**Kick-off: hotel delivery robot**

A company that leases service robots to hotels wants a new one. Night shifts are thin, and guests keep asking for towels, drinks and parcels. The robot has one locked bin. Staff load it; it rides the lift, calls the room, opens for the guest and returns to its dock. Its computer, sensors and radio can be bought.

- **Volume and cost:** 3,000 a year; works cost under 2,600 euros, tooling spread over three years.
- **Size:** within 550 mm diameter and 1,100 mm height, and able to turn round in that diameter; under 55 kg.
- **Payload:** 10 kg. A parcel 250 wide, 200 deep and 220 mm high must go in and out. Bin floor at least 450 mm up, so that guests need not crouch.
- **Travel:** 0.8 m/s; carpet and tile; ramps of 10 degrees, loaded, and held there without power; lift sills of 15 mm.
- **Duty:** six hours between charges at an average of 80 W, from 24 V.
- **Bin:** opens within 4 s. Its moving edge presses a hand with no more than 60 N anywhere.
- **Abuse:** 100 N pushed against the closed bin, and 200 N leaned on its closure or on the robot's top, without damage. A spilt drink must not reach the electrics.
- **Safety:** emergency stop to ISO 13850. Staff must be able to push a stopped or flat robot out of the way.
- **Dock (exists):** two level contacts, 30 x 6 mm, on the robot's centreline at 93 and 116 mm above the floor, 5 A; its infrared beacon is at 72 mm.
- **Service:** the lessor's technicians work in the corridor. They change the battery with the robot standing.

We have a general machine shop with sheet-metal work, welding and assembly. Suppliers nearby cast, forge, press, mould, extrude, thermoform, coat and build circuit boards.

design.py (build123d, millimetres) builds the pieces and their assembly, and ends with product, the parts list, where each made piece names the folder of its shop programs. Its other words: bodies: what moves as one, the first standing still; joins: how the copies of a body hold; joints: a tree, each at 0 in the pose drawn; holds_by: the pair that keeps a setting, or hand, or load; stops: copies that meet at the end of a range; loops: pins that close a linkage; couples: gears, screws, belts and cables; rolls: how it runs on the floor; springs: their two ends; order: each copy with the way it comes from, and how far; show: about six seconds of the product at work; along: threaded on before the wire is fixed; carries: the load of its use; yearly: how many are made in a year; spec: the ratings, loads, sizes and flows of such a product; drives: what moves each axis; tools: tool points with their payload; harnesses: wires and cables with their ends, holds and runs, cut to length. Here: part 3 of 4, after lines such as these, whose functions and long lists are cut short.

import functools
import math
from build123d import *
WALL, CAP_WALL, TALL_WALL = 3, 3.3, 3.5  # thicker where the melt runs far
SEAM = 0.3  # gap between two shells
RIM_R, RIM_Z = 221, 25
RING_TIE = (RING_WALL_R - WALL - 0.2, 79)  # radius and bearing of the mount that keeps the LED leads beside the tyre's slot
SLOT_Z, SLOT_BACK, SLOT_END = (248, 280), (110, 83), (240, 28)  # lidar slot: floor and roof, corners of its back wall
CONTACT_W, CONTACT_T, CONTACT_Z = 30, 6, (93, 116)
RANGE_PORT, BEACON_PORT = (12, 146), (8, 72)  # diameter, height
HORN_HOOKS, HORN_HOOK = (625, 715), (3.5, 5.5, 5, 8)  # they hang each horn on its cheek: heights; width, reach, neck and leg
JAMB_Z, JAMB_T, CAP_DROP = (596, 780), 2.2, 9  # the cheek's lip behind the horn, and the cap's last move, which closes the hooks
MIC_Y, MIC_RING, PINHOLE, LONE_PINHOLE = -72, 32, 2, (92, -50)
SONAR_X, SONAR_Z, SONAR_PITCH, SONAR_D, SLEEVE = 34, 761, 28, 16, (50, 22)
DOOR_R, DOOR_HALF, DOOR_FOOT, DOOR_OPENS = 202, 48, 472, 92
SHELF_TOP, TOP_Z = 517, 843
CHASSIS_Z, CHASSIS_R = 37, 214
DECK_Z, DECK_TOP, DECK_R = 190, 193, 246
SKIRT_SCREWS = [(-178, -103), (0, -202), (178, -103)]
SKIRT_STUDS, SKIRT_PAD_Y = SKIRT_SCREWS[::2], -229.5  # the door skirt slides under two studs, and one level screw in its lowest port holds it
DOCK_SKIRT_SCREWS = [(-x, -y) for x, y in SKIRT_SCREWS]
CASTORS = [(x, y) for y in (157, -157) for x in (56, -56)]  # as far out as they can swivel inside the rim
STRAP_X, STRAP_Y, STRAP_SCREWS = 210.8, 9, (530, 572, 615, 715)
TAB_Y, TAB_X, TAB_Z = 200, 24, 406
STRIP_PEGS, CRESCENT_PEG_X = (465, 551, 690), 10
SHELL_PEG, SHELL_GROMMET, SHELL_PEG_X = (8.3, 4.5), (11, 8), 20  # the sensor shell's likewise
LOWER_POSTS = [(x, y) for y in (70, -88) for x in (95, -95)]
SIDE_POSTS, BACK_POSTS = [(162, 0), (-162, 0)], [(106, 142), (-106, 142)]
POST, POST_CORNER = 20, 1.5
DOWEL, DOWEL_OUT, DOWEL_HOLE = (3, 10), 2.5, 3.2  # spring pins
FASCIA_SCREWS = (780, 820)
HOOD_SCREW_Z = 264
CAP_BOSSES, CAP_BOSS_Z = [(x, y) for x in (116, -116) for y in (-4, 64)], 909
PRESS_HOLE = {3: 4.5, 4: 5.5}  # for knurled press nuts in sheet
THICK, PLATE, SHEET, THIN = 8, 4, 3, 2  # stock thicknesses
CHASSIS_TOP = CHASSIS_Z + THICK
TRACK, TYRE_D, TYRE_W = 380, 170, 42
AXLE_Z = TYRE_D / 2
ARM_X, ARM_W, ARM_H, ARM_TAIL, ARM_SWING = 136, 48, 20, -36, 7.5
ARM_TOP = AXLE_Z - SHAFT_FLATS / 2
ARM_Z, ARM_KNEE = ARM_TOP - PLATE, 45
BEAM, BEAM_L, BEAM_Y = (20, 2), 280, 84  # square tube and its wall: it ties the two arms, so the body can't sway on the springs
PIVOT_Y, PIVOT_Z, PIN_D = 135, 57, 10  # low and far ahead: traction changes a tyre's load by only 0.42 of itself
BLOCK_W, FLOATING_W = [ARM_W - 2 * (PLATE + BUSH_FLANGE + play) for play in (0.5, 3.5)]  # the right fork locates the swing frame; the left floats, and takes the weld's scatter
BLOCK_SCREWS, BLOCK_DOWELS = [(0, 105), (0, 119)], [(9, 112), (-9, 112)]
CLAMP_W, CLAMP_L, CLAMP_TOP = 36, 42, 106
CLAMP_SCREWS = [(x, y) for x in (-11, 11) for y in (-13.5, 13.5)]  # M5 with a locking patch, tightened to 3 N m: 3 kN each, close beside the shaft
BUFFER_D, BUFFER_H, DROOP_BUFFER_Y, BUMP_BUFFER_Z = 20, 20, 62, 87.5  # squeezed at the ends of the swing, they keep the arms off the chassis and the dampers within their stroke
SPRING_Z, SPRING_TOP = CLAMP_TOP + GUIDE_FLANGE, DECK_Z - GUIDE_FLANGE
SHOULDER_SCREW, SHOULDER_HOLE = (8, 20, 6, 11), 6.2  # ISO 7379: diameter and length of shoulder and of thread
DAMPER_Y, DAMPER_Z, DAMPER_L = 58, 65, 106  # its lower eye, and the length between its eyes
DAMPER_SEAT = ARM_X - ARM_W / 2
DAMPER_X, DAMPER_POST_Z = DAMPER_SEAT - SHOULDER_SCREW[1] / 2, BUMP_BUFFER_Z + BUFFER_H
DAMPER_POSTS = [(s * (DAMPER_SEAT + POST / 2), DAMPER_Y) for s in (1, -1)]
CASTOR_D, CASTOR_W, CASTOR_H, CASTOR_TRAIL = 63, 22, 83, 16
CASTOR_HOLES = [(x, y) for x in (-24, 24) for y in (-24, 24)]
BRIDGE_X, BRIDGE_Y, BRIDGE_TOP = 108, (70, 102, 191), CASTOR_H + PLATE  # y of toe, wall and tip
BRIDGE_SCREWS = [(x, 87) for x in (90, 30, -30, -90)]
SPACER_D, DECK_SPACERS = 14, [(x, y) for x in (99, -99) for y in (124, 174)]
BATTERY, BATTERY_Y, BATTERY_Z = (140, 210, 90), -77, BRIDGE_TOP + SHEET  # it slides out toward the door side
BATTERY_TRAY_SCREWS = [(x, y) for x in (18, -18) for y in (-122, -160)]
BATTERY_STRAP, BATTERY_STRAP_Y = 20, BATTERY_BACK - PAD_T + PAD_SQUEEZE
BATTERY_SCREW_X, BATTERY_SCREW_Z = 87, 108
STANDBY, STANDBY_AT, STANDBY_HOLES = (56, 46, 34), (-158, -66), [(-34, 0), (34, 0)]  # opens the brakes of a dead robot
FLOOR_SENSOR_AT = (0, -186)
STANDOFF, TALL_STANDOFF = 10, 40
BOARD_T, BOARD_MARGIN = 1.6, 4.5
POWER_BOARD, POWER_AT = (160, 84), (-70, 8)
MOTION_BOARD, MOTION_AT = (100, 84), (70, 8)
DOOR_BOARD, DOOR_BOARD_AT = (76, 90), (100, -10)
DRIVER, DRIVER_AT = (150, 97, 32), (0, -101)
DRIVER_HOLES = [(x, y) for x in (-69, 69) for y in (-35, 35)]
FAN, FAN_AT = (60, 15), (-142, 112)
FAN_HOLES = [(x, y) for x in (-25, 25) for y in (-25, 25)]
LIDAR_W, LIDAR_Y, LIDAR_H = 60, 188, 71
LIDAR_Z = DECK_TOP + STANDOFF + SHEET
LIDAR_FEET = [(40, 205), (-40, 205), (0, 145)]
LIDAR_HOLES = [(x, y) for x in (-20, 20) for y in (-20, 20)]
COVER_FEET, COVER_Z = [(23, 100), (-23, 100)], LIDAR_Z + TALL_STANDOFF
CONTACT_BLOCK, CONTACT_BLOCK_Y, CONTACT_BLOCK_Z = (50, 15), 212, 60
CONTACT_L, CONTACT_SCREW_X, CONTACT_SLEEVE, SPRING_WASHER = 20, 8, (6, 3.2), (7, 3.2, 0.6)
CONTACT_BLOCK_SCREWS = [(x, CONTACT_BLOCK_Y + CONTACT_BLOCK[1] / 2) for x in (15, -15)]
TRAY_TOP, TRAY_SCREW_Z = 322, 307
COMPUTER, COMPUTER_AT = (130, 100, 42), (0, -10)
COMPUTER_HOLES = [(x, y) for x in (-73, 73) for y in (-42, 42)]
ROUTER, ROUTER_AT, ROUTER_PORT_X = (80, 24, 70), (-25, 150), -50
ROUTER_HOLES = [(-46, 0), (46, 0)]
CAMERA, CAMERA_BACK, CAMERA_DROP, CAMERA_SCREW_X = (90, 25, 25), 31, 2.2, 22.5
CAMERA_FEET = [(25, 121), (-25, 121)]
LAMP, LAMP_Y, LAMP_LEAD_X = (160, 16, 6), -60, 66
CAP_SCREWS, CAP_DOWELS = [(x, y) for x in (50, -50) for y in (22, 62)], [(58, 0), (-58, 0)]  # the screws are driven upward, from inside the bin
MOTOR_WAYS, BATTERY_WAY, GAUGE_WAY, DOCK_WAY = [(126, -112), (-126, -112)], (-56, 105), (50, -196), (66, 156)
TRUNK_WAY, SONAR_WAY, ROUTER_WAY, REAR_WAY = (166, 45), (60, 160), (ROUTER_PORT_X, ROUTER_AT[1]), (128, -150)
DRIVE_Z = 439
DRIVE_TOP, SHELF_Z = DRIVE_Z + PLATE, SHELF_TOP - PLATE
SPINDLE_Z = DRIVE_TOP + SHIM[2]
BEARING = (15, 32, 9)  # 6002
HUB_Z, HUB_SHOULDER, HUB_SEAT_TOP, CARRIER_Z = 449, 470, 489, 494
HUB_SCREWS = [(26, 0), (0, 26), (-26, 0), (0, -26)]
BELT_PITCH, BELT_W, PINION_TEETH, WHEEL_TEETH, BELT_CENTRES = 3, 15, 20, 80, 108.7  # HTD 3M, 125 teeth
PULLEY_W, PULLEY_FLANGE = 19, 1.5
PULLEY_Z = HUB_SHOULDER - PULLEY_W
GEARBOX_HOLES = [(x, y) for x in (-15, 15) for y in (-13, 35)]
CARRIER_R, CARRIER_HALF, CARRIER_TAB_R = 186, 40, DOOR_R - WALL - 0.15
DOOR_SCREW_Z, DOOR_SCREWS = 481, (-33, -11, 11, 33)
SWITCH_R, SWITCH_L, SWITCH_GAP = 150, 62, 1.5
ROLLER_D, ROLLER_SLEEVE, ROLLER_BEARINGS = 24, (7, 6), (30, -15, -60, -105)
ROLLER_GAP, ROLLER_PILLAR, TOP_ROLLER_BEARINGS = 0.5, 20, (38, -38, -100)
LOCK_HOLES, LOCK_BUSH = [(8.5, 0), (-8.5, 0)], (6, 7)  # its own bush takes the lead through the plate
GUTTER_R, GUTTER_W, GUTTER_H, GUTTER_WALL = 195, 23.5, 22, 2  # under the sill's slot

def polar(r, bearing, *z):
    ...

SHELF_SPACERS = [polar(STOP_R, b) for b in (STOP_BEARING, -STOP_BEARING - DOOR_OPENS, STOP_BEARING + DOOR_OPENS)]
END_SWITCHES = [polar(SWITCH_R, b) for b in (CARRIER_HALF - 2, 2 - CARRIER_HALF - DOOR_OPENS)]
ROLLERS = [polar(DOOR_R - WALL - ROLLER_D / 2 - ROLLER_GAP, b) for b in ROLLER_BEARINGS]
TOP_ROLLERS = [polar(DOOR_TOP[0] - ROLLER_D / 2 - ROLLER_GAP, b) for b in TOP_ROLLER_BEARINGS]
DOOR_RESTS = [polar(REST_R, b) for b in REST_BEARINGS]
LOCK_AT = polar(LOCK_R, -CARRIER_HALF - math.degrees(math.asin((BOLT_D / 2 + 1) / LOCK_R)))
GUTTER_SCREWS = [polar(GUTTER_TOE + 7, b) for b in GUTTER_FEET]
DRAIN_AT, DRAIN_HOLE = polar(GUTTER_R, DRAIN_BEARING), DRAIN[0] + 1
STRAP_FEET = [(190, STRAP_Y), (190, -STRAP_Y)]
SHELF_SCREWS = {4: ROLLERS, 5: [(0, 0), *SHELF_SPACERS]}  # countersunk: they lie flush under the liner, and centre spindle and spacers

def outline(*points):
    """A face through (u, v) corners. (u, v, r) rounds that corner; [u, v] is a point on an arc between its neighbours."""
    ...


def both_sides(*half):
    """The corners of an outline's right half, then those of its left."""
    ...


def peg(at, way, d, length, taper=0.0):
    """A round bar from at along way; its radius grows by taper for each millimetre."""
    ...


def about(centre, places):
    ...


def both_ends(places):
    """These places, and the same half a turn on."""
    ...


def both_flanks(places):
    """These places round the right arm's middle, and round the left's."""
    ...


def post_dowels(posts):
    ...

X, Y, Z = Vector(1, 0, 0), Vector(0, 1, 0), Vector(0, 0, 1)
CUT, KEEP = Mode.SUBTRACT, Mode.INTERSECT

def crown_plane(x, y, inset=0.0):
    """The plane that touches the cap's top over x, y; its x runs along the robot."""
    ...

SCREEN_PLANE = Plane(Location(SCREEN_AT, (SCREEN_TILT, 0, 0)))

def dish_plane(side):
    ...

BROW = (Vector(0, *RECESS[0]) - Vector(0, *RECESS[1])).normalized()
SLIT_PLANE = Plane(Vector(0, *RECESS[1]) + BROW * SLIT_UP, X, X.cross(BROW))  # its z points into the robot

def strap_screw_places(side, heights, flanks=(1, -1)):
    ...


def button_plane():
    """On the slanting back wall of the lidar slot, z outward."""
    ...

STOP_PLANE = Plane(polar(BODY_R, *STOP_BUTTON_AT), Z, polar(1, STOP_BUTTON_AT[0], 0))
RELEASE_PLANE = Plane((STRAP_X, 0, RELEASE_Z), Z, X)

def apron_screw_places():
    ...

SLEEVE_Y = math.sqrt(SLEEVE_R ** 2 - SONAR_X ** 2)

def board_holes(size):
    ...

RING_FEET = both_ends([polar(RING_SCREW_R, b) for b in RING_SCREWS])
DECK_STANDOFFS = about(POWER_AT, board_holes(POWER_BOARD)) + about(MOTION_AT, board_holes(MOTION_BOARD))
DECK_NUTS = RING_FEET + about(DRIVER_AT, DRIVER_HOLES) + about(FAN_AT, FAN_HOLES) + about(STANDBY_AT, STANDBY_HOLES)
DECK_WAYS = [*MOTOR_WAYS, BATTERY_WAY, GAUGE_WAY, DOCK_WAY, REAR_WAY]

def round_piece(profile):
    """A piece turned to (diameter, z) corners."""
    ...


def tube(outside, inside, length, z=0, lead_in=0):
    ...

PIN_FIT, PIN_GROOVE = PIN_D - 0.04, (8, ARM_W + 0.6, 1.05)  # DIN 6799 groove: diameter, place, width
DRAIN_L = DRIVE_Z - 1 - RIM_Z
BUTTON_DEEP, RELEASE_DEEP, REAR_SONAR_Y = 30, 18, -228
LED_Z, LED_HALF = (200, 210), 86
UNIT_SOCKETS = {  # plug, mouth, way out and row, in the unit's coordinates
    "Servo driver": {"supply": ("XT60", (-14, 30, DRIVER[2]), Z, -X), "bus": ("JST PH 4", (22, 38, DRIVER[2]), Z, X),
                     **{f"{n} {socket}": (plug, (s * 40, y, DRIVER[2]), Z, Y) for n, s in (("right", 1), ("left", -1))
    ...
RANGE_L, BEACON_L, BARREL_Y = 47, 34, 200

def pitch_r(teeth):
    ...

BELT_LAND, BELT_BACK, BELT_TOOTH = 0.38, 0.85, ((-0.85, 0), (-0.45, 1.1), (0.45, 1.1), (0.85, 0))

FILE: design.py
def make_door_belt():
    """Its teeth are drawn on the two free runs; round the pulleys they lie in the grooves."""
    big, small = pitch_r(WHEEL_TEETH), pitch_r(PINION_TEETH)
    leaves = math.degrees(math.acos((big - small) / BELT_CENTRES))

    def run(out):
        return polar(big + out, leaves), about((0, -BELT_CENTRES), [polar(small + out, leaves)])[0]

    def loop(out):
        return outline(*both_sides([0, big + out], *run(out), [0, -BELT_CENTRES - small - out]))

    a, b = map(Vector, run(-BELT_LAND))
    along, inward = (b - a).normalized(), Vector(polar(-1, leaves))
    teeth = [[a + along * (s + u) + inward * (depth - 0.05) for u, depth in BELT_TOOTH] for s in range(12, int((b - a).length) - 5, BELT_PITCH)]
    with BuildPart() as belt:
        with BuildSketch():
            add(loop(BELT_BACK))
            add(loop(-BELT_LAND), mode=CUT)
            add([outline(*[(side * p.X, p.Y) for p in tooth]) for tooth in teeth for side in (1, -1)])
        extrude(amount=BELT_W)
    return belt.part


def make_bearing_inner():
    return tube(20.4, BEARING[0], BEARING[2])


def make_bearing_outer():
    return tube(BEARING[1], 20.5, BEARING[2])


def make_roller_sleeve():
    return tube(ROLLER_SLEEVE[0], 4.3, ROLLER_SLEEVE[1])


def make_roller_pillar():
    return tube(12, 4.3, ROLLER_PILLAR)


def hexagon(across, height, z=0):
    with BuildPart() as bar:
        with BuildSketch(Plane.XY.offset(z)):
            RegularPolygon(across / 2, 6, major_radius=False)
        extrude(amount=height)
    return bar.part


def nut(d, across, height):
    with BuildPart() as part:
        add(hexagon(across, height))
        Hole(d / 2)
    return part.part


LOCK_NUTS = {4: (7, 3.2, 5), 5: (8, 4.7, 6.2), 6: (10, 5.2, 7)}  # across flats, height of the hexagon, height in all
PRESS_NUTS, PRESS_SHANK = {3: (5.5, 2), 4: (7, 2.7)}, 1.8  # across flats, height


def nyloc_nut(d):
    across, low, high = LOCK_NUTS[d]
    with BuildPart() as part:
        add([hexagon(across, low), round_piece([(0.94 * across, low), (0.8 * across, high)])])
        Hole(d / 2)
    return part.part


def press_nut(d):
    with BuildPart() as part:
        add([hexagon(*PRESS_NUTS[d]), peg((0, 0, 0), -Z, PRESS_HOLE[d] + 0.05, PRESS_SHANK)])
        Hole(d / 2)
    return part.part


def standoff(length):
    with BuildPart() as part:
        add([hexagon(5.5, length), peg((0, 0, 0), -Z, 3, 6)])
        add(peg((0, 0, length), -Z, 3, 6.5), mode=CUT)
    return part.part


def make_set_screw():
    with BuildPart() as screw:
        add(peg((0, 0, 0), -Z, 4, 6))
        add(hexagon(2, -2), mode=CUT)
    return screw.part


SCREW_HEADS = {("ISO4762", 4): (7, 4, 3), ("ISO4762", 5): (8.5, 5, 4), ("ISO7380", 3): (5.7, 1.65, 2), ("ISO7380", 4): (7.6, 2.2, 2.5),
               ("ISO7380", 5): (9.5, 2.75, 3), ("TAPPING", 3.9): (7.4, 3.2, 2.5), ("ISO10642", 3): (6.72, 0, 2), ("ISO10642", 4): (8.96, 0, 2.5), ("ISO10642", 5): (11.2, 0, 3)}


def screw(standard, d, length):
    head, height, key = SCREW_HEADS[standard, d]
    if standard == "ISO10642":
        top = [(d, (d - head) / 2), (head, 0)]
    elif standard == "ISO4762":
        top = [(d, 0), (head, 0), (head, height - 0.4), (head - 0.8, height)]
    else:
        top = [(d, 0), (head, 0), (head, 0.2 * height), (0.8 * head, 0.7 * height), (0.5 * head, height)]
    with BuildPart() as part:
        add(round_piece([(0.76 * d, -length), (d, 0.12 * d - length), *top]))
        add(hexagon(key, -0.35 * d, height), mode=CUT)
    return part.part


# ---------------------------------------------------------------- where each copy goes, in the order of assembly

PLACES, SCREWS, TIES, BODIES, JOINS = {}, {}, {}, {"frame": []}, []
HERE, HALF_TURN = Location(), Rot(0, 0, 180)
SIDES = (("right", 1), ("left", -1))
SCREW_NAMES = {"ISO4762": "Cap screw", "ISO7380": "Button screw", "ISO10642": "Countersunk screw", "TAPPING": "Tapping screw"}


def place(piece, *locations, body="frame", join=None):
    """Notes copies of a piece, and gives their names."""
    known = PLACES.setdefault(piece, [])
    names = [f"{piece}-{len(known) + k + 1}" for k in range(len(locations))]
    known += locations
    BODIES.setdefault(body, []).extend(names)
    JOINS.extend([name, *join] for name in names if join)
    return names


def at(places, z, way=Z):
    return [facing((x, y, z), way) for x, y in places]


def facing(point, way):
    return Plane(point, z_dir=way).location


def put(names, way=None, travel=60):
    return {"put": names, "from": list(way), "travel": travel} if way is not None else {"put": names}


def screws(d, length, locations, standard="ISO7380", body="frame"):
    """The step that drives these screws, which all point one way. Those that meet no lock nut or plastic carry a locking patch."""
    size = f"{d}x{length}" if standard == "TAPPING" else f"M{d}x{length}"
    piece = f"{SCREW_NAMES[standard]} {size}"
    SCREWS[piece] = (f"{standard} {size}", standard, d, length)
    return put(place(piece, *locations, body=body), Plane(locations[0]).z_dir, length + 2)


def group(name, steps, way, travel):
    return [{"group": name, "steps": steps}, put(["@" + name], way, travel)]


def grommets(places, z, piece="Plate grommet"):
    return put(place(piece, *at(places, z)), Z, 10)


def dowels(owner, places, z, way):
    """Spring pins that stand out of the face at z."""
    return put(place("Spring pin", *at(places, z + way.Z * DOWEL_OUT, -way), join=(owner, "press")), way, DOWEL[1])

def post_steps(piece, places, foot, head):
    steps = []
    for centre in places:
        bar = place(piece, Pos(*centre, foot))
        steps += group(bar[0] + " with pins", [put(bar), *[dowels(bar[0], post_dowels([centre]), z, way) for z, way in ((foot, -Z), (head, Z))]], Z, 60)
    return steps


def tie_mounts(owner, z, way, **mounts):
    """mounts: x, y and the way that the bundle runs."""
    planes = [Plane((x, y, z), along.cross(way), way) for x, y, along in mounts.values()]
    names = place("Tie mount", *[plane.location for plane in planes], join=(owner, "glue"))
    TIES.update(zip(mounts, zip(names, planes)))
    return put(names, way, 10)


def press_nuts(d, owner, locations, body="frame"):
    return put(place(f"Press nut M{d}", *locations, body=body, join=(owner, "press")), Plane(locations[0]).z_dir, 5)


def nyloc_nuts(d, locations):
    return put(place(f"Nyloc nut M{d}", *locations), Plane(locations[0]).z_dir, 12)


def chassis_steps():
    steps = [put(place("Chassis", HERE)), put(place("Buffer", *at(both_flanks([(0, DROOP_BUFFER_Y)]), CHASSIS_TOP)), Z)]
    for piece, side, width in (("Pivot block", 1, BLOCK_W), ("Floating block", -1, FLOATING_W)):
        block = place(piece, Pos(side * ARM_X, 0))
        bushes = [put(place("Pivot bush", facing((side * ARM_X + s * width / 2, PIVOT_Y, PIVOT_Z), X * -s), join=(block[0], "press")), X * s, 15) for s in (1, -1)]
        steps += group(block[0] + " with bushes", [put(block), *bushes, dowels(block[0], about((side * ARM_X, 0), BLOCK_DOWELS), CHASSIS_TOP, -Z)], Z, 30)
    return [*steps, screws(5, 16, at(both_flanks(BLOCK_SCREWS), CHASSIS_Z, -Z)),
            put(place("Floor sensor", *at([FLOOR_SENSOR_AT], RIM_Z + 2 + BEACON_L, -Z)), Z), put(place("Lock nut M8", *at([FLOOR_SENSOR_AT], CHASSIS_TOP)), Z)]


def bridge_steps(end):
    spacers = [(end * x, end * y) for x, y in DECK_SPACERS]
    steps = [put(place("Castor bridge", HERE if end > 0 else HALF_TURN))]
    for k, (x, y) in enumerate(CASTORS, 1):
        if y * end > 0:
            seat = Pos(x, y, CASTOR_H)
            castor = place("Castor plate", seat) + place("Castor fork", seat, body=f"castor fork {k}") + place("Castor wheel", seat, body=f"castor wheel {k}")
            steps += [put(castor, -Z), screws(5, 16, at(about((x, y), CASTOR_HOLES), BRIDGE_TOP)), nyloc_nuts(5, at(about((x, y), CASTOR_HOLES), CASTOR_H - 2.5, -Z))]
    steps += [put(place("Deck spacer", *at(spacers, BRIDGE_TOP)), Z), screws(5, 12, at(spacers, CASTOR_H, -Z))]
    return [*group("front bridge" if end > 0 else "rear bridge", steps, Z, 200), screws(5, 12, at([(x, end * y) for x, y in BRIDGE_SCREWS], CHASSIS_TOP + PLATE))]


def wheel_steps(name, side):
    wheel, x = f"{name} wheel", side * ARM_X
    hub = Plane((side * TRACK / 2, 0, AXLE_Z), Y, X * side).location
    motor = [place(p, hub, body="swing frame")[0] for p in ("Hub stator", "Hub winding", "Hub encoder", "Hub brake")]
    motor += [place(p, hub, body=wheel)[0] for p in ("Hub rotor", "Hub magnets", "Hub cover", "Hub seal", "Hub tyre")]
    motor += place("Hub bearing", hub * Pos(0, 0, -21), hub * Pos(0, 0, 9), body=wheel)
    return [put(motor, X * side), put(place("Axle clamp", Pos(x, 0), body="swing frame"), Z),
            screws(5, 16, at(about((x, 0), CLAMP_SCREWS), ARM_Z, -Z), "ISO4762", "swing frame")]


def damper_steps(name, side):
    eyes, centre = (DAMPER_Z, DAMPER_Z + DAMPER_L), DAMPER_POSTS[side < 0]
    damper = [place(f"Damper {half}", Pos(side * DAMPER_X, DAMPER_Y, z), body=f"{name} damper {half}")[0] for half, z in zip(("rod", "body"), eyes)]
    low, high = [facing((side * DAMPER_SEAT, DAMPER_Y, z), X * -side) for z in eyes]
    bar = place("Damper post", Pos(*centre, DAMPER_POST_Z))
    hanger = [put(bar), dowels(bar[0], post_dowels([centre]), DECK_Z, Z), put(place("Buffer", *at([centre], DAMPER_POST_Z, -Z)), -Z)]
    return [put(damper, X * -side, 30), put(place("Shoulder screw", low, body="swing frame"), X * -side, 35),
            put(place("Nyloc nut M6", facing((side * (DAMPER_SEAT + PLATE), DAMPER_Y, DAMPER_Z), X * side), body="swing frame"), X * side, 8),
            *group(bar[0] + " with buffer", hanger, Z, 100), put(place("Shoulder screw", high), X * -side, 35)]


def suspension_steps():
    arms = place("Suspension arm", *at(both_flanks([(0, 0)]), 0), body="swing frame", join=("Cross beam-1", "weld"))  # MIG fillets
    frame = [put(place("Cross beam", Pos(0, BEAM_Y, ARM_TOP + BEAM[0] / 2), body="swing frame")), put(arms, -Z)]
    frame += [step for fit in (wheel_steps, damper_steps) for side in SIDES for step in fit(*side)]
    steps = group("swing frame", frame, Z, 200)
    for _, side in SIDES:
        pin = Plane((side * (ARM_X + ARM_W / 2), PIVOT_Y, PIVOT_Z), -Z, X * -side).location
        steps += [put(place("Pivot pin", pin, body="swing frame"), X * side),  # it floats in both the fork and the bushes
                  put(place("Pin clip", pin * Pos(0, 0, PIN_GROOVE[1]), body="swing frame"), Z, 20)]
    return [*steps, put(place("Spring guide", *at(both_flanks([(0, 0)]), CLAMP_TOP), body="swing frame"), Z),
            put(place("Suspension spring", *at(both_flanks([(0, 0)]), SPRING_Z), body="swing frame"), Z, 80),
            put(place("Spring guide", *at(both_flanks([(0, 0)]), DECK_Z, -Z)), Z)]


BATTERY_SCREWS = [(s * BATTERY_SCREW_X, BATTERY_STRAP_Y) for s in (1, -1)]


def battery_tray_steps():
    tray = [put(place("Battery tray", HERE)), press_nuts(4, "Battery tray-1", at(about((0, SHEET), BATTERY_SCREWS), BATTERY_SCREW_Z, Y) + at([(0, SKIRT_PAD_Y + SHEET)], BEACON_PORT[1], Y))]
    return [*group("battery tray", tray, Z, 120), screws(4, 8, at(BATTERY_TRAY_SCREWS, BATTERY_Z), "ISO10642")]


def battery_steps():
    seat = Plane((0, BATTERY_STRAP_Y - SHEET, BATTERY_SCREW_Z), -X, Y).location
    strap = [put(place("Battery strap", seat)), put(place("Battery pad", seat * Pos(0, 0, SHEET), join=("Battery strap-1", "glue")), Y, 30)]
    pack = Pos(0, BATTERY_Y, BATTERY_Z)
    return [put(place("Battery", pack), -Y, 280), *group("padded strap", strap, -Y, 80),
            screws(4, 10, at(about((0, -SHEET), BATTERY_SCREWS), BATTERY_SCREW_Z, -Y)), put(place("Battery fuse", pack, join=("Battery-1", "press")), -Y, 15)]


def deck_steps():
    face = CONTACT_BLOCK_Y + CONTACT_BLOCK[1]
    board_z = DECK_TOP + STANDOFF
    studs = [facing((s * CONTACT_SCREW_X, CONTACT_BLOCK_Y, z), -Y) for z in CONTACT_Z for s in (1, -1)]
    contacts = [put(place("Contact block", HERE)),
                put(place("Contact sleeve", *[seat * Pos(0, 0, -CONTACT_BLOCK[1]) for seat in studs]), -Y, 20),  # current and clamping force pass through metal only
                put(place("Charge contact", *[Plane((0, face, z), X, Y).location for z in CONTACT_Z]), Y, 10),
                put(place("Spring washer", *studs), -Y, 5), screws(3, 25, [seat * Pos(0, 0, SPRING_WASHER[2]) for seat in studs]),
                put(place("Range sensor", facing((0, BARREL_Y, RANGE_PORT[1]), Y)) + place("Dock receiver", facing((0, BARREL_Y, BEACON_PORT[1]), Y)), -Y, 40),
                put([place(piece, facing((0, CONTACT_BLOCK_Y, z), -Y))[0] for piece, (_, z) in (("Lock nut M12", RANGE_PORT), ("Lock nut M8", BEACON_PORT))], -Y, 20)]
    deck = [put(place("Deck", HERE)), press_nuts(4, "Deck-1", at(DECK_NUTS, DECK_Z, -Z)), grommets(DECK_WAYS, DECK_Z, "Deck grommet"),
            *post_steps("Lower post", LOWER_POSTS, DECK_TOP, DRIVE_Z), screws(5, 12, at(LOWER_POSTS, DECK_Z, -Z)),
            *group("charge contacts", contacts, -Z, 20), screws(4, 16, at(CONTACT_BLOCK_SCREWS, DECK_TOP)),
            put(place("Standoff", *at(DECK_STANDOFFS + LIDAR_FEET, DECK_TOP)), Z, 10),
            tie_mounts("Deck-1", DECK_Z, -Z, back=(-81, -150, Y), middle=(-82, -45, Y), front=(-70, 52, Y), charge=(-52, 140, Y)),
            tie_mounts("Deck-1", DECK_TOP, Z, dock=(62, 112, Y), rings=(176, -63, X), fan=(-153, 64, Y), gauge=(88, -150, Y), rear=(152, -85, Y)),
            tie_mounts("Lower post-1", TRAY_TOP + 24, Y, post=(*about(LOWER_POSTS[0], [(0, POST / 2)])[0], X))]
    lidar = [put(place("Lidar plate", HERE)), put(place("Lidar", Pos(0, LIDAR_Y, LIDAR_Z)) + place("Tall standoff", *at(COVER_FEET, LIDAR_Z)), Z),
             screws(3, 8, at(about((0, LIDAR_Y), LIDAR_HOLES), board_z, -Z)), tie_mounts("Lidar plate-1", LIDAR_Z, Z, lidar=(0, 103, Y))]
    return [*group("deck", deck, Z, 150), screws(5, 12, at(both_ends(DECK_SPACERS) + DAMPER_POSTS, DECK_TOP)),
            put(place("Power board", Pos(*POWER_AT, board_z)) + place("Motion board", Pos(*MOTION_AT, board_z)), Z, 250),
            screws(3, 6, at(DECK_STANDOFFS, board_z + BOARD_T)),
            put(place("Servo driver", Pos(*DRIVER_AT, DECK_TOP)), Z, 250), screws(4, 8, at(about(DRIVER_AT, DRIVER_HOLES), DECK_TOP + THIN)),
            put(place("Standby battery", Pos(*STANDBY_AT, DECK_TOP)), Z), screws(4, 8, at(about(STANDBY_AT, STANDBY_HOLES), DECK_TOP + THIN)),
            put(place("Fan", Pos(*FAN_AT, DECK_TOP)) + place("Fan rotor", Pos(*FAN_AT, DECK_TOP)), Z), screws(4, 20, at(about(FAN_AT, FAN_HOLES), DECK_TOP + FAN[1])),
            *group("lidar", lidar, Z, 30), screws(3, 8, at(LIDAR_FEET, LIDAR_Z))]


def computer_steps():
    rows = ((1, LOWER_POSTS[:2]), (-1, LOWER_POSTS[2:]))
    tray = [put(place("Computer tray", HERE)), press_nuts(4, "Computer tray-1", at(about(COMPUTER_AT, COMPUTER_HOLES), TRAY_TOP - THIN, -Z)),
            *[press_nuts(4, "Computer tray-1", at([(x, y - s * (POST / 2 + THIN)) for x, y in posts], TRAY_SCREW_Z, Y * -s)) for s, posts in rows],
            put(place("Computer", Pos(*COMPUTER_AT, TRAY_TOP)), Z), screws(4, 8, at(about(COMPUTER_AT, COMPUTER_HOLES), TRAY_TOP + THIN)),
            tie_mounts("Computer tray-1", TRAY_TOP - THIN, -Z, supply=(-20, 42, X), bus=(92, 42, X), button=(60, 0, X))]
    return [*group("computer", tray, Z, 150),
            *[screws(4, 25, at([(x, y + s * POST / 2) for x, y in posts], TRAY_SCREW_Z, Y * s)) for s, posts in rows],
            put(place("Slot cover", HERE), Z, 35), screws(3, 8, at(COVER_FEET, COVER_Z + SHEET), "ISO10642")]


def bearing(z):
    return put(place("Bearing outer", Pos(0, 0, z), body="door", join=("Door hub-1", "press")) + place("Bearing inner", Pos(0, 0, z), join=("Door spindle-1", "press")), -Z, 45)


def door_drive_steps():
    motor, board_z = (0, -BELT_CENTRES), DRIVE_Z - STANDOFF
    standoffs = about(DOOR_BOARD_AT, board_holes(DOOR_BOARD))
    hub = [put(place("Door hub", HERE, body="door")), bearing(HUB_SEAT_TOP - BEARING[2]),
           put(place("Bearing spacer", Pos(0, 0, HUB_Z + BEARING[2]), body="door"), -Z, 45), put(place("Inner spacer", Pos(0, 0, HUB_Z + BEARING[2])), -Z, 45), bearing(HUB_Z),
           put(place("Door pulley", Pos(0, 0, PULLEY_Z), body="door"), -Z, 30)]
    carrier = [put(place("Door carrier", HERE, body="door")),
               *[press_nuts(4, "Door carrier-1", [facing(polar(CARRIER_TAB_R - SHEET, b, DOOR_SCREW_Z), polar(-1, b, 0))], "door") for b in DOOR_SCREWS]]
    drive = [put(place("Drive plate", HERE)), grommets([TRUNK_WAY, SONAR_WAY, ROUTER_WAY], DRIVE_Z),
             press_nuts(4, "Drive plate-1", at(both_ends(STRAP_FEET) + GUTTER_SCREWS, DRIVE_Z, -Z)),
             press_nuts(4, "Drive plate-1", at([(s * TAB_X, PLATE - TAB_Y) for s in (1, -1)], TAB_Z, Y)),
             put(place("Crescent grommet", *at([(s * CRESCENT_PEG_X, PLATE - TAB_Y) for s in (1, -1)], TAB_Z, -Y)), -Y, 10),
             put(place("Shell grommet", *at([(s * SHELL_PEG_X, TAB_Y - PLATE) for s in (1, -1)], TAB_Z, Y)), Y, 10),
             put(place("Sill gutter", HERE), Z), screws(4, 10, at(GUTTER_SCREWS, DRIVE_TOP + GUTTER_WALL)),
             put(place("Door rest", *at(DOOR_RESTS, DRIVE_TOP)), Z), screws(5, 12, at(DOOR_RESTS, DRIVE_Z, -Z)),
             put(place("Door lock", Pos(*LOCK_AT, DRIVE_TOP)) + place("Door bolt", Pos(*LOCK_AT, DRIVE_TOP), body="door bolt"), Z),
             screws(3, 8, at(about(LOCK_AT, LOCK_HOLES), DRIVE_Z, -Z)),
             put(place("Spindle shim", Pos(0, 0, DRIVE_TOP)) + place("Shelf spacer", *at(SHELF_SPACERS, DRIVE_TOP)), Z), screws(5, 12, at(SHELF_SPACERS, DRIVE_Z, -Z)),
             put(place("Door spindle", Pos(0, 0, SPINDLE_Z)), Z), put(place("Shoulder screw", *at([(0, 0)], DRIVE_Z + SHOULDER_SCREW[1], -Z)), -Z, 35),
             put(place("Stop sleeve", *at(SHELF_SPACERS[:2], DRIVE_TOP)), Z, 80),
             put(place("Door motor", Pos(*motor, DRIVE_Z)) + place("Door motor shaft", Pos(*motor, DRIVE_Z), body="door pinion"), -Z),
             screws(4, 10, at(about(motor, GEARBOX_HOLES), DRIVE_TOP)),
             put([place(piece, Pos(*motor, PULLEY_Z), body="door pinion")[0] for piece in ("Clutch hub", "Motor pulley")], Z, 30),
             put(place("Set screw", facing((9, motor[1], PULLEY_Z - 3.5), X), body="door pinion"), X, 10),
             put(place("End switch", *at(END_SWITCHES, CARRIER_Z - SWITCH_GAP - SWITCH_L)), -Z),
             put(place("Lock nut M8", *at(END_SWITCHES, DRIVE_TOP)), Z),
             *group("door hub", hub, Z, 80), put(place("Spindle sleeve", Pos(0, 0, HUB_SEAT_TOP)), Z, 30),
             {"put": place("Door belt", Pos(0, 0, PULLEY_Z + (PULLEY_W - BELT_W) / 2)), "in_place": "wound"},  # endless: dropped over the hub while the motor is slid in
             *group("door carrier", carrier, Z, 50), screws(4, 35, at(HUB_SCREWS, CARRIER_Z + SHEET), "ISO4762", "door"),
             tie_mounts("Drive plate-1", DRIVE_Z, -Z, switch=(-10, 75, X), sonars=(62, 105, Y), stop=(0, 140, X), router=(-50, 112, Y), lock=(-50, -148, X), bolt=(48, -118, Y)),
             put(place("Standoff", *at(standoffs, DRIVE_Z, -Z)), -Z, 10),
             put(place("Door board", Location((*DOOR_BOARD_AT, board_z), (0, 180, 0))), -Z), screws(3, 6, at(standoffs, board_z - BOARD_T, -Z))]
    nuts = [facing((STRAP_X - THIN, s * STRAP_Y, z), -X) for s in (1, -1) for z in STRAP_SCREWS]
    straps = [step for k, (turn, side) in enumerate(((HERE, 1), (HALF_TURN, -1)), 1) for step in
              group(f"seam strap {k}", [put(place("Seam strap", turn)), press_nuts(3, f"Seam strap-{k}", [turn * seat for seat in nuts]),
                                        put(place("Strip grommet", *[facing((side * (STRAP_X - THIN), 0, z), X * side) for z in STRIP_PEGS]), X * side, 10)], Z, 60)]
    return [*group("door drive", drive, Z, 60), screws(5, 12, at(LOWER_POSTS, DRIVE_TOP)),
            put(place("Drain pipe", Pos(*DRAIN_AT, RIM_Z), join=("Sill gutter-1", "glue")), -Z, DRAIN_L),
            *straps, screws(4, 10, at(both_ends(STRAP_FEET), DRIVE_TOP + THIN))]


def roller_steps(places, z, side, first=1):
    way, end = Z * side, z + side * ROLLER_SLEEVE[1]
    return [put(place("Roller sleeve", *at(places, z, way)), way),
            put([place("Door roller", seat, body=f"roller {k}")[0] for k, seat in enumerate(at(places, z + side * 0.2, way), first)], way),
            put(place("Washer M4", *at(places, end, way)), way), nyloc_nuts(4, at(places, end + side * 0.8, way))]


def shelf_steps():
    posts = SIDE_POSTS + BACK_POSTS
    router = place("Router", Pos(*ROUTER_AT, SHELF_TOP)) + place("Antenna", *at(about(ROUTER_AT, [(x, 0) for x in (-28, 0, 28)]), SHELF_TOP + ROUTER[2]))
    shelf = [put(place("Bin shelf", HERE)), grommets([TRUNK_WAY, SONAR_WAY], SHELF_Z),
             *post_steps("Upper post", posts, SHELF_TOP, TOP_Z), screws(5, 12, at(posts, SHELF_Z, -Z)),
             screws(4, 16, at(ROLLERS, SHELF_TOP), "ISO10642"), *roller_steps(ROLLERS, SHELF_Z, -1),
             put(router, Z), screws(3, 6, at(about(ROUTER_AT, ROUTER_HOLES), SHELF_TOP + THIN))]
    return [*group("shelf", shelf, Z, 250), screws(5, 12, at(SHELF_SCREWS[5], SHELF_TOP), "ISO10642"), *button_steps("Release", RELEASE_PLANE, THIN, RELEASE_DEEP)]


def strap_screw_steps(side, heights, flanks=(1, -1)):
    return [screws(3, 8, [facing(p, -way) for p, way in strap_screw_places(side, heights, (f,))], "ISO10642") for f in flanks]


def button_steps(name, seat, panel, deep=BUTTON_DEEP):
    return [put(place(name + " button", seat.location) + place(name + " head", seat.location), seat.z_dir, 80),
            put(place("Button nut", seat.offset(-panel - 3).location), -seat.z_dir, deep + 5)]


def hood_steps():
    hood = [put(place("Lidar hood", HERE)), *button_steps("Power", button_plane(), WALL * button_plane().z_dir.Y)]
    return [*group("hood", hood, Y, 250), screws(4, 12, at([(x, SLOT_BACK[1]) for x, _ in LOWER_POSTS[:2]], HOOD_SCREW_Z, Y))]


def base_shell_steps():
    under, neck = CHASSIS_Z - WALL, CHASSIS_TOP + ROLLER_SLEEVE[1]
    inward = Vector(polar(-1, RING_TIE[1]))
    cover = [put(place("Door skirt", HERE)), put(place("Rear sonar", HERE, join=("Door skirt-1", "glue")), Y, 10)]
    return [put(place("Dock skirt", HALF_TURN), Y, 260), put(place("Lower rim", HERE), -Z),
            screws(3.9, 19, at(DOCK_SKIRT_SCREWS, under, -Z), "TAPPING"), screws(4, 10, at(SKIRT_SCREWS[1:2], under, -Z)), screws(4, 25, at(SKIRT_STUDS, under, -Z)),
            put(place("Roller sleeve", *at(SKIRT_STUDS, CHASSIS_TOP)), Z, 20), put(place("Large washer M4", *at(SKIRT_STUDS, neck)), Z, 20), nyloc_nuts(4, at(SKIRT_STUDS, neck + 1)),
            *group("door skirt", cover, -Y, 260), put(place("Skirt screw", *at([(0, SKIRT_PAD_Y - WALL)], BEACON_PORT[1], -Y)), -Y, 15),
            *[step for k, turn in enumerate((HERE, HALF_TURN), 1) for step in
              group(f"light ring {k}", [put(place("Light ring", turn)), put(place("Ring LEDs", turn, join=(f"Light ring-{k}", "glue")), -Z, 25)], Z, 660)],
            screws(4, 10, at(RING_FEET, DECK_TOP + WALL)), tie_mounts("Light ring-1", sum(LED_Z) / 2, inward, wall=(*polar(*RING_TIE), Z.cross(inward)))]


def sonar_plane(side):
    return Plane((side * SONAR_X, SLEEVE_Y, SONAR_Z), X * side, Y)


def sensor_side_steps():
    fascia = [put(place("Fascia", HERE))]
    for _, side in SIDES:
        sleeve = place("Sonar sleeve", sonar_plane(side).location, join=("Fascia-1", "snap"))
        fascia += [put(sleeve, Y, 20), put(place("Sonar pair", sonar_plane(side).location, join=(sleeve[0], "press")), -Y, 20)]
    shell = [put(place("Sensor shell", HERE)), *button_steps("Stop", STOP_PLANE, TALL_WALL + SEAM)]
    JOINS.extend(["Sensor shell-1", f"Shell grommet-{k}", "press"] for k in (1, 2))
    return [*group("sensor shell", shell, Y, 250), *strap_screw_steps(1, STRAP_SCREWS),
            *group("fascia", fascia, Y, 150),
            screws(3.9, 32, [facing((x, y - POST / 2, z), -Y) for x, y in BACK_POSTS for z in FASCIA_SCREWS], "TAPPING"),
            put(place("Camera window", SLIT_PLANE.location * Pos(0, -CAMERA_DROP, 1.22 * WALL * BROW.Z), join=("Fascia-1", "glue")), SLIT_PLANE.z_dir, 50)]


def bin_steps():
    top, camera = TOP_Z + SHEET, SLIT_PLANE.location * Pos(0, -CAMERA_DROP, CAMERA_BACK)
    roof = [put(place("Top plate", HERE)), press_nuts(4, "Top plate-1", at(CAMERA_FEET, TOP_Z, -Z)),
            put(place("Spring pin", *at(CAP_DOWELS, TOP_Z - 1), join=("Top plate-1", "press")), Z, DOWEL[1]),
            screws(4, 40, at(TOP_ROLLERS, TOP_Z, -Z)), put(place("Roller pillar", *at(TOP_ROLLERS, top)), Z), *roller_steps(TOP_ROLLERS, top + ROLLER_PILLAR, 1, len(ROLLERS) + 1),
            put(place("Bin lamp", Pos(0, LAMP_Y, TOP_Z), join=("Top plate-1", "glue")), -Z),
            tie_mounts("Top plate-1", top, Z, lamp=(108, -15, Y), trunk=(128, 98, (Y - 0.6 * X).normalized())),
            put(place("Camera bracket", HERE), Z), screws(4, 8, at(CAMERA_FEET, top + THIN)),
            put(place("Depth camera", camera), -SLIT_PLANE.z_dir), screws(3, 6, [camera * Pos(s * CAMERA_SCREW_X, 0, THIN) for s in (1, -1)])]
    return [put(place("Bin liner", HERE, join=("Bin shelf-1", "rests")), Z, 400),  # the top plate keeps its pegs in the shelf
            put(place("Sill brush", HERE, join=("Bin liner-1", "glue")), -Y),
            put(place("Bin mat", Pos(0, 0, SHELF_TOP + WALL), join=("Bin liner-1", "rests")), Z, 400),
            *group("top plate", roof, Z, 80), screws(5, 12, at(SIDE_POSTS + BACK_POSTS, top))]


def door_side_steps():
    return [put(place("Door", HERE, body="door"), -Y, 150),
            *[screws(4, 10, [facing(polar(DOOR_R, b, DOOR_SCREW_Z), polar(1, b, 0))], body="door") for b in DOOR_SCREWS],
            put(place("Right cheek", HERE), X, 80), put(place("Left cheek", HERE), -X, 80), *strap_screw_steps(-1, STRAP_SCREWS[2:]),
            put(place("Apron shell", HERE), -Y, 250), *strap_screw_steps(-1, STRAP_SCREWS[:2]),
            screws(4, 12, [facing(p, -way) for p, way in apron_screw_places()], "ISO10642")]


def cap_steps():
    taped = ("Cap-1", "glue")  # adhesive foam gaskets
    bracket = [put(place("Cap bracket", HERE)), press_nuts(4, "Cap bracket-1", at(CAP_SCREWS, TOP_Z + SHEET + THIN))]
    cap = [put(place("Cap", HERE)),
           put(place("Touchscreen", SCREEN_PLANE.location, join=taped) + place("Screen module", SCREEN_PLANE.location, join=("Touchscreen-1", "glue")), SCREEN_PLANE.z_dir, 30),
           put(place("Speaker", *[dish_plane(s).offset(-CAP_WALL).location for _, s in SIDES], join=taped), -Z, 100),
           put(place("Microphone array", HERE, join=taped), -Z, 100),
           *group("cap bracket", bracket, -Z, 100), screws(3.9, 13, at(CAP_BOSSES, CAP_BOSS_Z - THIN, -Z), "TAPPING")]
    return [{"group": "cap", "steps": cap}, {"put": ["@cap"], "path": [[0, 0, CAP_DROP], [0, -HORN_HOOK[1] - 1, 0], [0, 0, 320]]},
            screws(4, 10, at(CAP_SCREWS, TOP_Z, -Z))]  # through the open door


def trim_steps():
    """It hides the shells' screws, and pulls off by hand."""
    JOINS.extend(["Crescent-1", f"Crescent grommet-{k}", "press"] for k in (1, 2))
    JOINS.extend([f"Flank strip-{k // len(STRIP_PEGS) + 1}", f"Strip grommet-{k + 1}", "press"] for k in range(2 * len(STRIP_PEGS)))
    return [put(place("Crescent", HERE), -Y, 20), put(place("Flank strip", HERE), X, 20), put(place("Flank strip", HALF_TURN), -X, 20)]


ORDER = [*chassis_steps(), *bridge_steps(1), *bridge_steps(-1), *suspension_steps(), *battery_tray_steps(), *deck_steps(), *computer_steps(),
         *door_drive_steps(), *shelf_steps(), *battery_steps(), *base_shell_steps(), *sensor_side_steps(), *hood_steps(), *bin_steps(), *door_side_steps(),
         *cap_steps(), *trim_steps()]


# ---------------------------------------------------------------- wiring

BOARD_SOCKETS = {  # plug, and x, y and angle on the board
    "Power board": {"J1": ("XT60", 56, 33, 180), "J2": ("XT60 female", 56, -33, 180), "J3": ("XT30", 27, 35, 180), "J4": ("Micro-Fit 2x1", -4, 8, 0),
                    "J5": ("JST VH 2", -18, -33, 0), "J6": ("JST PH 2", -73, 20, 90), "J7": ("JST XH 3", 20, -21, 90), "J8": ("JST VH 3", -8, 34, 0),
                    "J9": ("JST XH 6", -32, 35, 0), "J10": ("JST PH 9", 16, -36, 0), "J11": ("JST EH 2", -2, -35, 0), "J12": ("JST EH 2", -54, -35, 0), "J13": ("JST XH 2", -56, 35, 0)},
    "Motion board": {"J1": ("JST XH 3", -43, -18, 90), "J2": ("JST PH 4", -28, -35, 0), "J3": ("JST PH 2", -28, 35, 0), "J4": ("JST EH 3", -10, -35, 0),
                     "J5": ("JST PH 6", 43, -18, 90), "J6": ("JST XH 6", -2, 34, 0), "J7": ("JST XH 2", -43, 25, 90), "J8": ("JST PH 9", -44, 4, 90),
                     "J9": ("JST PH 3", 12, -35, 0), "J10": ("JST EH 6", 27, -34, 0)},
    "Door board": {"J1": ("JST XH 5", -31, -22, 90), "J2": ("JST XH 6", 31, -14, 90), "J3": ("JST PH 3", 0, -39, 0), "J4": ("JST XH 3", 31, 24, 90),
                   "J5": ("JST PH 8", 8, 39, 0), "J6": ("JST PH 4", -31, 24, 90), "J7": ("JST PH 2", 16, -39, 0)},
}


def listed(vector):
    return [round(v, 3) for v in vector]


def board_end(board, ref):
    return {"board": f"{board} board-1", "ref": ref}


def unit_end(unit, socket="lead", copy=1, **more):
    plug, mouth, out, row = UNIT_SOCKETS[unit][socket]
    return wire_end(f"{unit}-{copy}", plug, Plane(PLACES[unit][copy - 1] * Plane(mouth, row, out).location), **more)


def wire_end(copy, by, plane, **more):
    return {"on": copy, "by": by, "at": listed(plane.origin), "out": listed(plane.z_dir), "row": listed(plane.x_dir), **more}


def on_mount(name, d):
    copy, plane = TIES[name]
    return {"tie": copy, "at": listed(plane.offset(5.2 + d / 2).origin), "along": listed(plane.y_dir)}


def on_post(k, way, d, z):
    piece = "Upper post" if z > SHELF_TOP else "Lower post"
    x, y, _ = PLACES[piece][k - 1].position
    return {"tie": f"{piece}-{k}", "at": listed(Vector(x, y, z) + way * ((POST + d) / 2 + 0.2)), "along": listed(Z)}


def on_spacer(k, way, d, z):
    """A tie round a deck spacer, z over its foot."""
    return {"tie": f"Deck spacer-{k}", "at": listed(PLACES["Deck spacer"][k - 1].position + way * ((SPACER_D + d) / 2 + 0.2) + Z * z), "along": listed(Z)}


def stop_plug(out, mate):
    """One half of the pair at which the sensor shell unplugs."""
    return {"by": "Micro-Fit 2x3", "at": [134, 142, 715], "out": listed(out), "row": listed(Y), "mates": mate, "after": "@sensor shell"}


def breakout(point, along):
    return {"at": list(point), "along": listed(along)}


def wires(a, b, size, amps, cores, first=(1, 1)):
    """Pin to pin between two ends, from the pins in first on. cores: "net colour, ..."."""
    pairs = [core.split() for core in cores.split(",")]
    return [[net, f"{a}.{first[0] + k}", f"{b}.{first[1] + k}", f"{size} {colour}", amps] for k, (net, colour) in enumerate(pairs)]


def cable(kind, d, a="a", b="b", amps=0.1):
    return {"kind": kind, "d": d, "from": a, "to": b, "amps": amps}


def covered(cover, *via):
    return {"via": list(via), "cover": cover}


def harness(name, after, ends, runs, wires=(), cables=(), **holds):
    return {"name": name, "after": after, "ends": ends, "holds": holds, "runs": runs, "wires": list(wires), "cables": list(cables)}


def link(name, after, a, b, run, wires=(), cables=(), **holds):
    return harness(name, after, {"a": a, "b": b}, [run], wires, cables, **holds)


def hub_harness(k, name, s):
    ends = {"hub": unit_end("Hub stator", copy=k, pitch=0.6), "phases": unit_end("Servo driver", f"{name} phases", keyed="label"),
            "encoder": unit_end("Servo driver", f"{name} encoder", keyed="label"), "brake": {**board_end("Power", f"J{10 + k}"), "keyed": "label"}}
    runs = [covered("braid", "hub", 185, [s * 88, -25, 88], [s * 92, -75, 100], [s * 108, -112, 122], "tie", 150, [*MOTOR_WAYS[k - 1], DECK_TOP], [s * 105, -122, 245], "fork"),
            ["fork", 50, "phases"], covered("twisted", "fork", 50, "encoder"), covered("twisted", "fork", 175 + 25 * s, "brake")]
    cores = wires("hub", "phases", "AWG18 silicone", 6, "U yellow, V green, W blue")
    cores += wires("hub", "encoder", "AWG28 flex", 0.05, "VCC red, 0V black, HALL_U yellow, HALL_V green, HALL_W blue, A white, B grey", (4, 1))
    cores += wires("hub", "brake", "AWG24 flex", 0.25, "BRAKES orange, GND brown", (11, 1))
    return harness(f"{name} hub motor".capitalize(), "Servo driver-1", ends, runs, cores,
                   tie=on_spacer(6 + s, Vector(s * 0.8, 0.6), 7, 68), fork=breakout((s * 66, -116, 264), (-s, 0.4, 0)))


def contact_end(k):
    return wire_end(f"Contact sleeve-{2 * k + 2}", "ring M3", Plane((-CONTACT_SCREW_X, CONTACT_BLOCK_Y, CONTACT_Z[k]), -Y, -X))

# Rails
#   battery 25.6 V, 20 A fuse on the pack, ahead of its socket: relay K1 -> servo driver (12 A; it limits its supply current to 16 A); charged at 5 A from the contacts through a 10 A fuse and a diode
#   24 V, 5 A fuse and power button: 12 V converter; through a 3 A fuse the door board (screen 0.35 A, lamp 0.1 A, door lock 0.13 A, end switches) and the stop button
#   RUN, 24 V behind the stop button: relay coils, wheel brakes (2 x 0.25 A), door motor (0.53 A); a switch, a 0.5 A fuse and 10 ohms charge the servo driver before K1 closes
#   SPARE, 24 V, 1 A fuse, from the battery ahead of the power button or from the standby battery: stop button -> release button -> wheel brakes
#   12 V 5 A, power board: computer with camera and router on USB (2.3 A); through a 2 A fuse the fan (0.13 A), motion board with lidar and light ring (0.9 A)
#   5 V and 3.3 V, on the motion board and the door board: their chips, dock sensors, sonars, the door motor's encoder
# Drivers and inputs, and the harness that reaches each
#   hub motors, Hall sensors, encoders: servo driver (Right and Left hub motor), which the motion board commands (Driver bus)
#   wheel brakes, closed by springs: relay K2 (Right and Left hub motor); the release button opens them only while it is held (Stop, Standby)
#   stop button: one contact cuts RUN, and so all three motors and the brakes' coils; one the servo driver's enable; one the release button's feed (Stop, Stop lead)
#   K1, K2, the precharge switch and the voltages of battery, RUN, driver, charge contacts and release button: motion board (Power control); a welded K1 bars the next start
#   battery's charge, current and temperature: its own gauge, on the motion board's CAN (Battery gauge)
#   door motor and encoder: DRV8871 on the door board (Door motor); lock, end switches, sonars, lamp: door board (Door lock, Shut switch, Open switch, Sonars, Trunk)
#   range sensor, dock receiver, rear sonar, floor sensor, light ring: motion board (Dock sensors, Rear sensors, Light ring); fan: power board (Fan)
#   lidar, router, depth camera, screen: computer (Lidar data, Router, Trunk); speakers and microphones: screen module
HARNESSES = [
    link("Battery", "Power board-1", unit_end("Battery", "plug", keyed="label", after="@padded strap"), {**board_end("Power", "J1"), "keyed": "label"},
         covered("braid", "a", 130, [-62, -216, 160], [-81, -190, 176], "back", 107, "middle", 102, [-80, 25, 180], "front",
                 185, [BATTERY_WAY[0] - 2, BATTERY_WAY[1] - 3, DECK_TOP], [-46, 74, 232], [-22, 52, 252], "b"),
         wires("a", "b", "AWG12 silicone", 15, "GND black, BAT red"), **{name: on_mount(name, 8) for name in ("back", "middle", "front")}),
    link("Battery gauge", "Servo driver-1", unit_end("Battery", "gauge", keyed="label", after="@padded strap"), board_end("Motion", "J9"),
         covered("twisted", "a", 140, [*GAUGE_WAY, DECK_TOP], "tie", 140, [76, -90, 212], [80, -45, 224], "b"),
         wires("a", "b", "AWG26", 0.05, "CANH yellow, CANL green, GND black"), tie=on_mount("gauge", 2.2)),
    harness("Charge", "Power board-1", {"minus": contact_end(0), "plus": contact_end(1), "board": board_end("Power", "J3")},
            [["minus", 135, [-48, 190, 135], "tie"], ["plus", 115, [-44, 190, 150], "tie"], ["tie", 135, [BATTERY_WAY[0] + 2, BATTERY_WAY[1] + 5, DECK_TOP], [-58, 80, 232], "board"]],
            wires("minus", "board", "AWG18 silicone", 5, "GND black") + wires("plus", "board", "AWG18 silicone", 5, "CHARGE red", (1, 2)),
            tie=on_mount("charge", 4.6)),
    link("Driver supply", "Servo driver-1", board_end("Power", "J2"), unit_end("Servo driver", "supply", keyed="label"), ["a", 80, [-14, -48, 260], "b"],
         wires("a", "b", "AWG12 silicone", 12, "GND black, MOTOR red")),
    link("Driver bus", "Servo driver-1", board_end("Motion", "J2"), unit_end("Servo driver", "bus"), covered("twisted", "a", 75, [32, -45, 245], "b"),
         wires("a", "b", "AWG26", 0.05, "CANH yellow, CANL green, GND black, ENABLE white")),
    *[hub_harness(k, name, s) for k, (name, s) in enumerate(SIDES, 1)],
    link("Motion supply", "Servo driver-1", board_end("Power", "J7"), board_end("Motion", "J1"), ["a", 110, [-12, -4, 238], "b"],
         wires("a", "b", "AWG22", 1, "+12V red, GND black, ENABLE white")),
    link("Power control", "Servo driver-1", board_end("Power", "J10"), board_end("Motion", "J8"), covered("sleeve", "a", 135, [-40, -5, 244], [0, 12, 242], "b"),
         wires("a", "b", "AWG26", 0.01, "K1_ON white, K2_ON grey, GND black, MAIN24_V red, RUN_V violet, MOTOR_V orange, CHARGE_V yellow, RELEASE_V blue, PRE_ON green")),
    link("Standby", "Standby battery-1", unit_end("Standby battery", "plug"), board_end("Power", "J13"), covered("twisted", "a", 135, [-150, -20, 256], [-132, 25, 248], "b"),
         wires("a", "b", "AWG24", 0.5, "STANDBY red, GND black")),
    harness("Rear sensors", "Servo driver-1", {"sonar": unit_end("Rear sonar", "plug", keyed="label"), "floor": unit_end("Floor sensor"), "board": board_end("Motion", "J10")},
            [covered("sleeve", "sonar", 175, [30, -208, 122], [80, -204, 100], "spacer"), covered("sleeve", "floor", 150, [25, -202, 76], [85, -198, 88], "spacer"),
             covered("sleeve", "spacer", 160, [*REAR_WAY, DECK_TOP], "tie", 105, [130, -45, 228], "board")],
            wires("sonar", "board", "AWG26", 0.02, "+5V red, REAR white, GND black") + wires("floor", "board", "AWG26", 0.02, "+5V brown, FLOOR black, GND blue", (1, 4)),
            spacer=on_spacer(8, X, 4, 38), tie=on_mount("rear", 4)),
    harness("Dock sensors", "Servo driver-1", {"range": unit_end("Range sensor"), "beacon": unit_end("Dock receiver"), "board": board_end("Motion", "J6")},
            [["range", 50, "fork"], ["beacon", 105, [15, 184, 100], "fork"], covered("sleeve", "fork", 105, [*DOCK_WAY, DECK_TOP], "tie", 90, [66, 60, 228], "board")],
            wires("range", "board", "AWG26", 0.04, "+5V brown, RANGE black, GND blue") + wires("beacon", "board", "AWG26", 0.01, "+5V brown, BEACON black, GND blue", (1, 4)),
            fork=breakout((35, 180, 156), (1, -0.3, 0.8)), tie=on_mount("dock", 4)),
    link("Fan", "Fan-1", unit_end("Fan"), board_end("Power", "J6"), ["a", 21, "tie", 60, [-155, 36, 222], "b"], wires("a", "b", "AWG24", 0.13, "+12V red, GND black"), tie=on_mount("fan", 2.4)),
    link("Lidar supply", "@lidar", board_end("Motion", "J7"), unit_end("Lidar", "supply"), covered("twisted", "a", 140, [22, 55, 228], [14, 100, 224], "b"),
         wires("a", "b", "AWG24", 0.35, "+12V red, GND black")),
    link("Lidar data", "@computer", unit_end("Lidar", "data"), unit_end("Computer", "lidar"), ["a", 35, "tie", 305, [8, 40, 226], [6, -70, 280], [4, -115, 312], "b"],
         cables=[cable("Cat6", 4)], tie=on_mount("lidar", 4)),
    link("Computer supply", "@computer", board_end("Power", "J5"), unit_end("Computer", "supply"), covered("twisted", "a", 100, [-80, -48, 246], "tie", 90, [-62, -108, 325], "b"),
         wires("a", "b", "AWG20", 2.3, "MAIN12 red, GND black"), tie=on_post(4, X, 3.5, 288)),
    link("Computer serial", "@computer", board_end("Motion", "J4"), unit_end("Computer", "serial"), covered("twisted", "a", 110, [68, -48, 246], "tie", 95, [58, -116, 325], "b"),
         wires("a", "b", "AWG26", 0.01, "TXD white, RXD green", (1, 2)) + wires("a", "b", "AWG26", 0.01, "GND black", (3, 5)), tie=on_post(3, -X, 2, 288)),
    link("Door motor", "Door board-1", unit_end("Door motor"), board_end("Door", "J2"), covered("sleeve", "a", 120, [25, 14, 408], [58, -12, 398], "b"),
         wires("a", "b", "AWG24", 0.53, "M1 red, M2 white") + wires("a", "b", "AWG26", 0.02, "+3V3 blue, GND black, ENC_A yellow, ENC_B green", (3, 3))),
    link("Door lock", "Door board-1", unit_end("Door lock"), board_end("Door", "J7"), covered("sleeve", "a", 85, [-95, -135, 418], "first", 120, [25, -150, 428], "second", 100, [66, -70, 404], "b"),
         wires("a", "b", "AWG24", 0.13, "+24V red, LOCK black"), first=on_mount("lock", 3.2), second=on_mount("bolt", 3.2)),
    link("Shut switch", "Door board-1", unit_end("End switch"), board_end("Door", "J3"), covered("sleeve", "a", 110, [114, -104, 410], [114, -70, 406], "b"),
         wires("a", "b", "AWG24", 0.01, "+24V brown, SHUT black, GND blue")),
    link("Open switch", "Door board-1", unit_end("End switch", copy=2), board_end("Door", "J4"), covered("sleeve", "a", 125, [-90, 94, 414], "tie", 125, [52, 36, 404], "b"),
         wires("a", "b", "AWG24", 0.01, "+24V brown, OPEN black, GND blue"), tie=on_mount("switch", 3.6)),
    harness("Door bus", "@door drive", {"power": board_end("Power", "J8"), "motion": board_end("Motion", "J3"), "door": board_end("Door", "J1")},
            [covered("twisted", "power", 125, "first", 120, "second"), covered("twisted", "motion", 130, "second"), covered("sleeve", "second", 155, [128, 15, 345], "door")],
            wires("power", "door", "AWG22", 1.3, "+24V red, GND black, RUN violet") + wires("motion", "door", "AWG26", 0.05, "CANH yellow, CANL green", (1, 4)),
            first=on_mount("supply", 3.6), second=on_mount("bus", 4.6)),
    link("Router", "@shelf", unit_end("Computer", "router"), unit_end("Router", "data"), ["a", 140, [-46, 88, 368], [-50, 72, 408], "tie", 100, [*ROUTER_WAY, DRIVE_TOP], "b"],
         cables=[cable("USB cable", 4, amps=0.8)], tie=on_mount("router", 4)),
    harness("Light ring", TIES["wall"][0], {"door": unit_end("Ring LEDs", "end"), "dock": unit_end("Ring LEDs", "start", 2), "board": board_end("Motion", "J5")},
            [["door", 27, "wall"], ["dock", 72, [222, 8, 205], "wall"], ["wall", 55, "tie", 110, [140, -45, 212], [122, -18, 230], "board"]],
            wires("door", "board", "AWG24", 0.25, "+12V red, RING1 green, GND white") + wires("dock", "board", "AWG24", 0.25, "+12V red, RING2 green, GND white", (1, 4)),
            wall=on_mount("wall", 4), tie=on_mount("rings", 4)),
    harness("Sonars", "@fascia", {"right": unit_end("Sonar pair", "plug", keyed="label"), "left": unit_end("Sonar pair", "plug", 2, keyed="label"), "board": board_end("Door", "J5")},
            [covered("sleeve", "board", 105, [72, 52, 406], "under", 205, [*SONAR_WAY, DRIVE_Z], [*SONAR_WAY, SHELF_TOP], "low", 92, "middle", 92, "high"),
             ["high", 90, "right"], ["high", 165, [0, 150, 755], "left"]],
            wires("right", "board", "AWG26", 0.02, "+5V red, TRIG1 yellow, ECHO1 white, GND black") + wires("left", "board", "AWG26", 0.02, "+5V red, TRIG2 yellow, ECHO2 white, GND black", (1, 5)),
            under=on_mount("sonars", 4.4), low=on_post(3, -X, 4.4, 560), middle=on_post(3, -X, 4.4, 650), high=on_post(3, -X, 4.4, 740)),
    link("Stop lead", "Button nut-2", unit_end("Stop button", "tabs", pitch=2.2), stop_plug(Z, "Stop.plug"), ["a", 85, [138, 112, 772], "b"],
         wires("a", "b", "AWG22", 1.2, "+24V red, RUN violet") + wires("a", "b", "AWG22", 0.5, "GND black, ENABLE white, SPARE orange, ARMED brown", (3, 3))),
    harness("Stop", "Button nut-1", {"plug": stop_plug(-Z, "Stop lead.b"), "release": unit_end("Release button"), "board": board_end("Power", "J9")},
            [["plug", 105, "middle"], covered("sleeve", "release", 45, "side", 205, [178, 60, 592], [140, 128, 630], "middle"),
             covered("sleeve", "middle", 42, "low", 235, [*SONAR_WAY, SHELF_TOP], [*SONAR_WAY, DRIVE_Z], "under", 145, [-70, 100, 400], "post", 100, "foot", 80, "board")],
            wires("plug", "board", "AWG22", 1.2, "+24V red, RUN violet") + wires("plug", "board", "AWG22", 0.5, "GND black, ENABLE white, SPARE orange", (3, 3))
            + wires("plug", "release", "AWG22", 0.5, "ARMED brown", (6, 1)) + wires("release", "board", "AWG22", 0.5, "RELEASE blue", (2, 6)),
            side=on_post(1, X, 3.6, 620), middle=on_post(3, Y, 5.6, 615), low=on_post(3, Y, 5.6, 575), under=on_mount("stop", 5.6),
            post=on_post(2, Y, 5.6, 365), foot=on_post(2, -X, 5.6, 285)),
    link("Power button", "@hood", board_end("Power", "J4"), unit_end("Power button", "tabs"), covered("sleeve", "a", 190, [-70, 16, 255], "tie", 140, [138, -14, 275], "b"),
         wires("a", "b", "AWG20", 4, "LOGIC red, MAIN24 orange"), tie=on_mount("button", 4)),
    *[link(f"{name} speaker".capitalize(), "Microphone array-1", unit_end("Speaker", copy=k), unit_end("Screen module", f"{name} speaker", keyed="label"),
           covered("twisted", "a", 120, [s * 132, 42, 906], [s * 110, 40, 918], "b"), wires("a", "b", "AWG26", 0.8, f"SPK{k}P red, SPK{k}N black")) for k, (name, s) in enumerate(SIDES, 1)],
    link("Microphones", "Microphone array-1", wire_end("Microphone array-1", "lead", -crown_plane(0, MIC_Y).offset(-10)), unit_end("Screen module", "microphones"),
         covered("twisted", "a", 130, [0, -45, 884], [0, 15, 900], "b"), wires("a", "b", "AWG26", 0.2, "VBUS red, DM white, DP green, 0V black")),
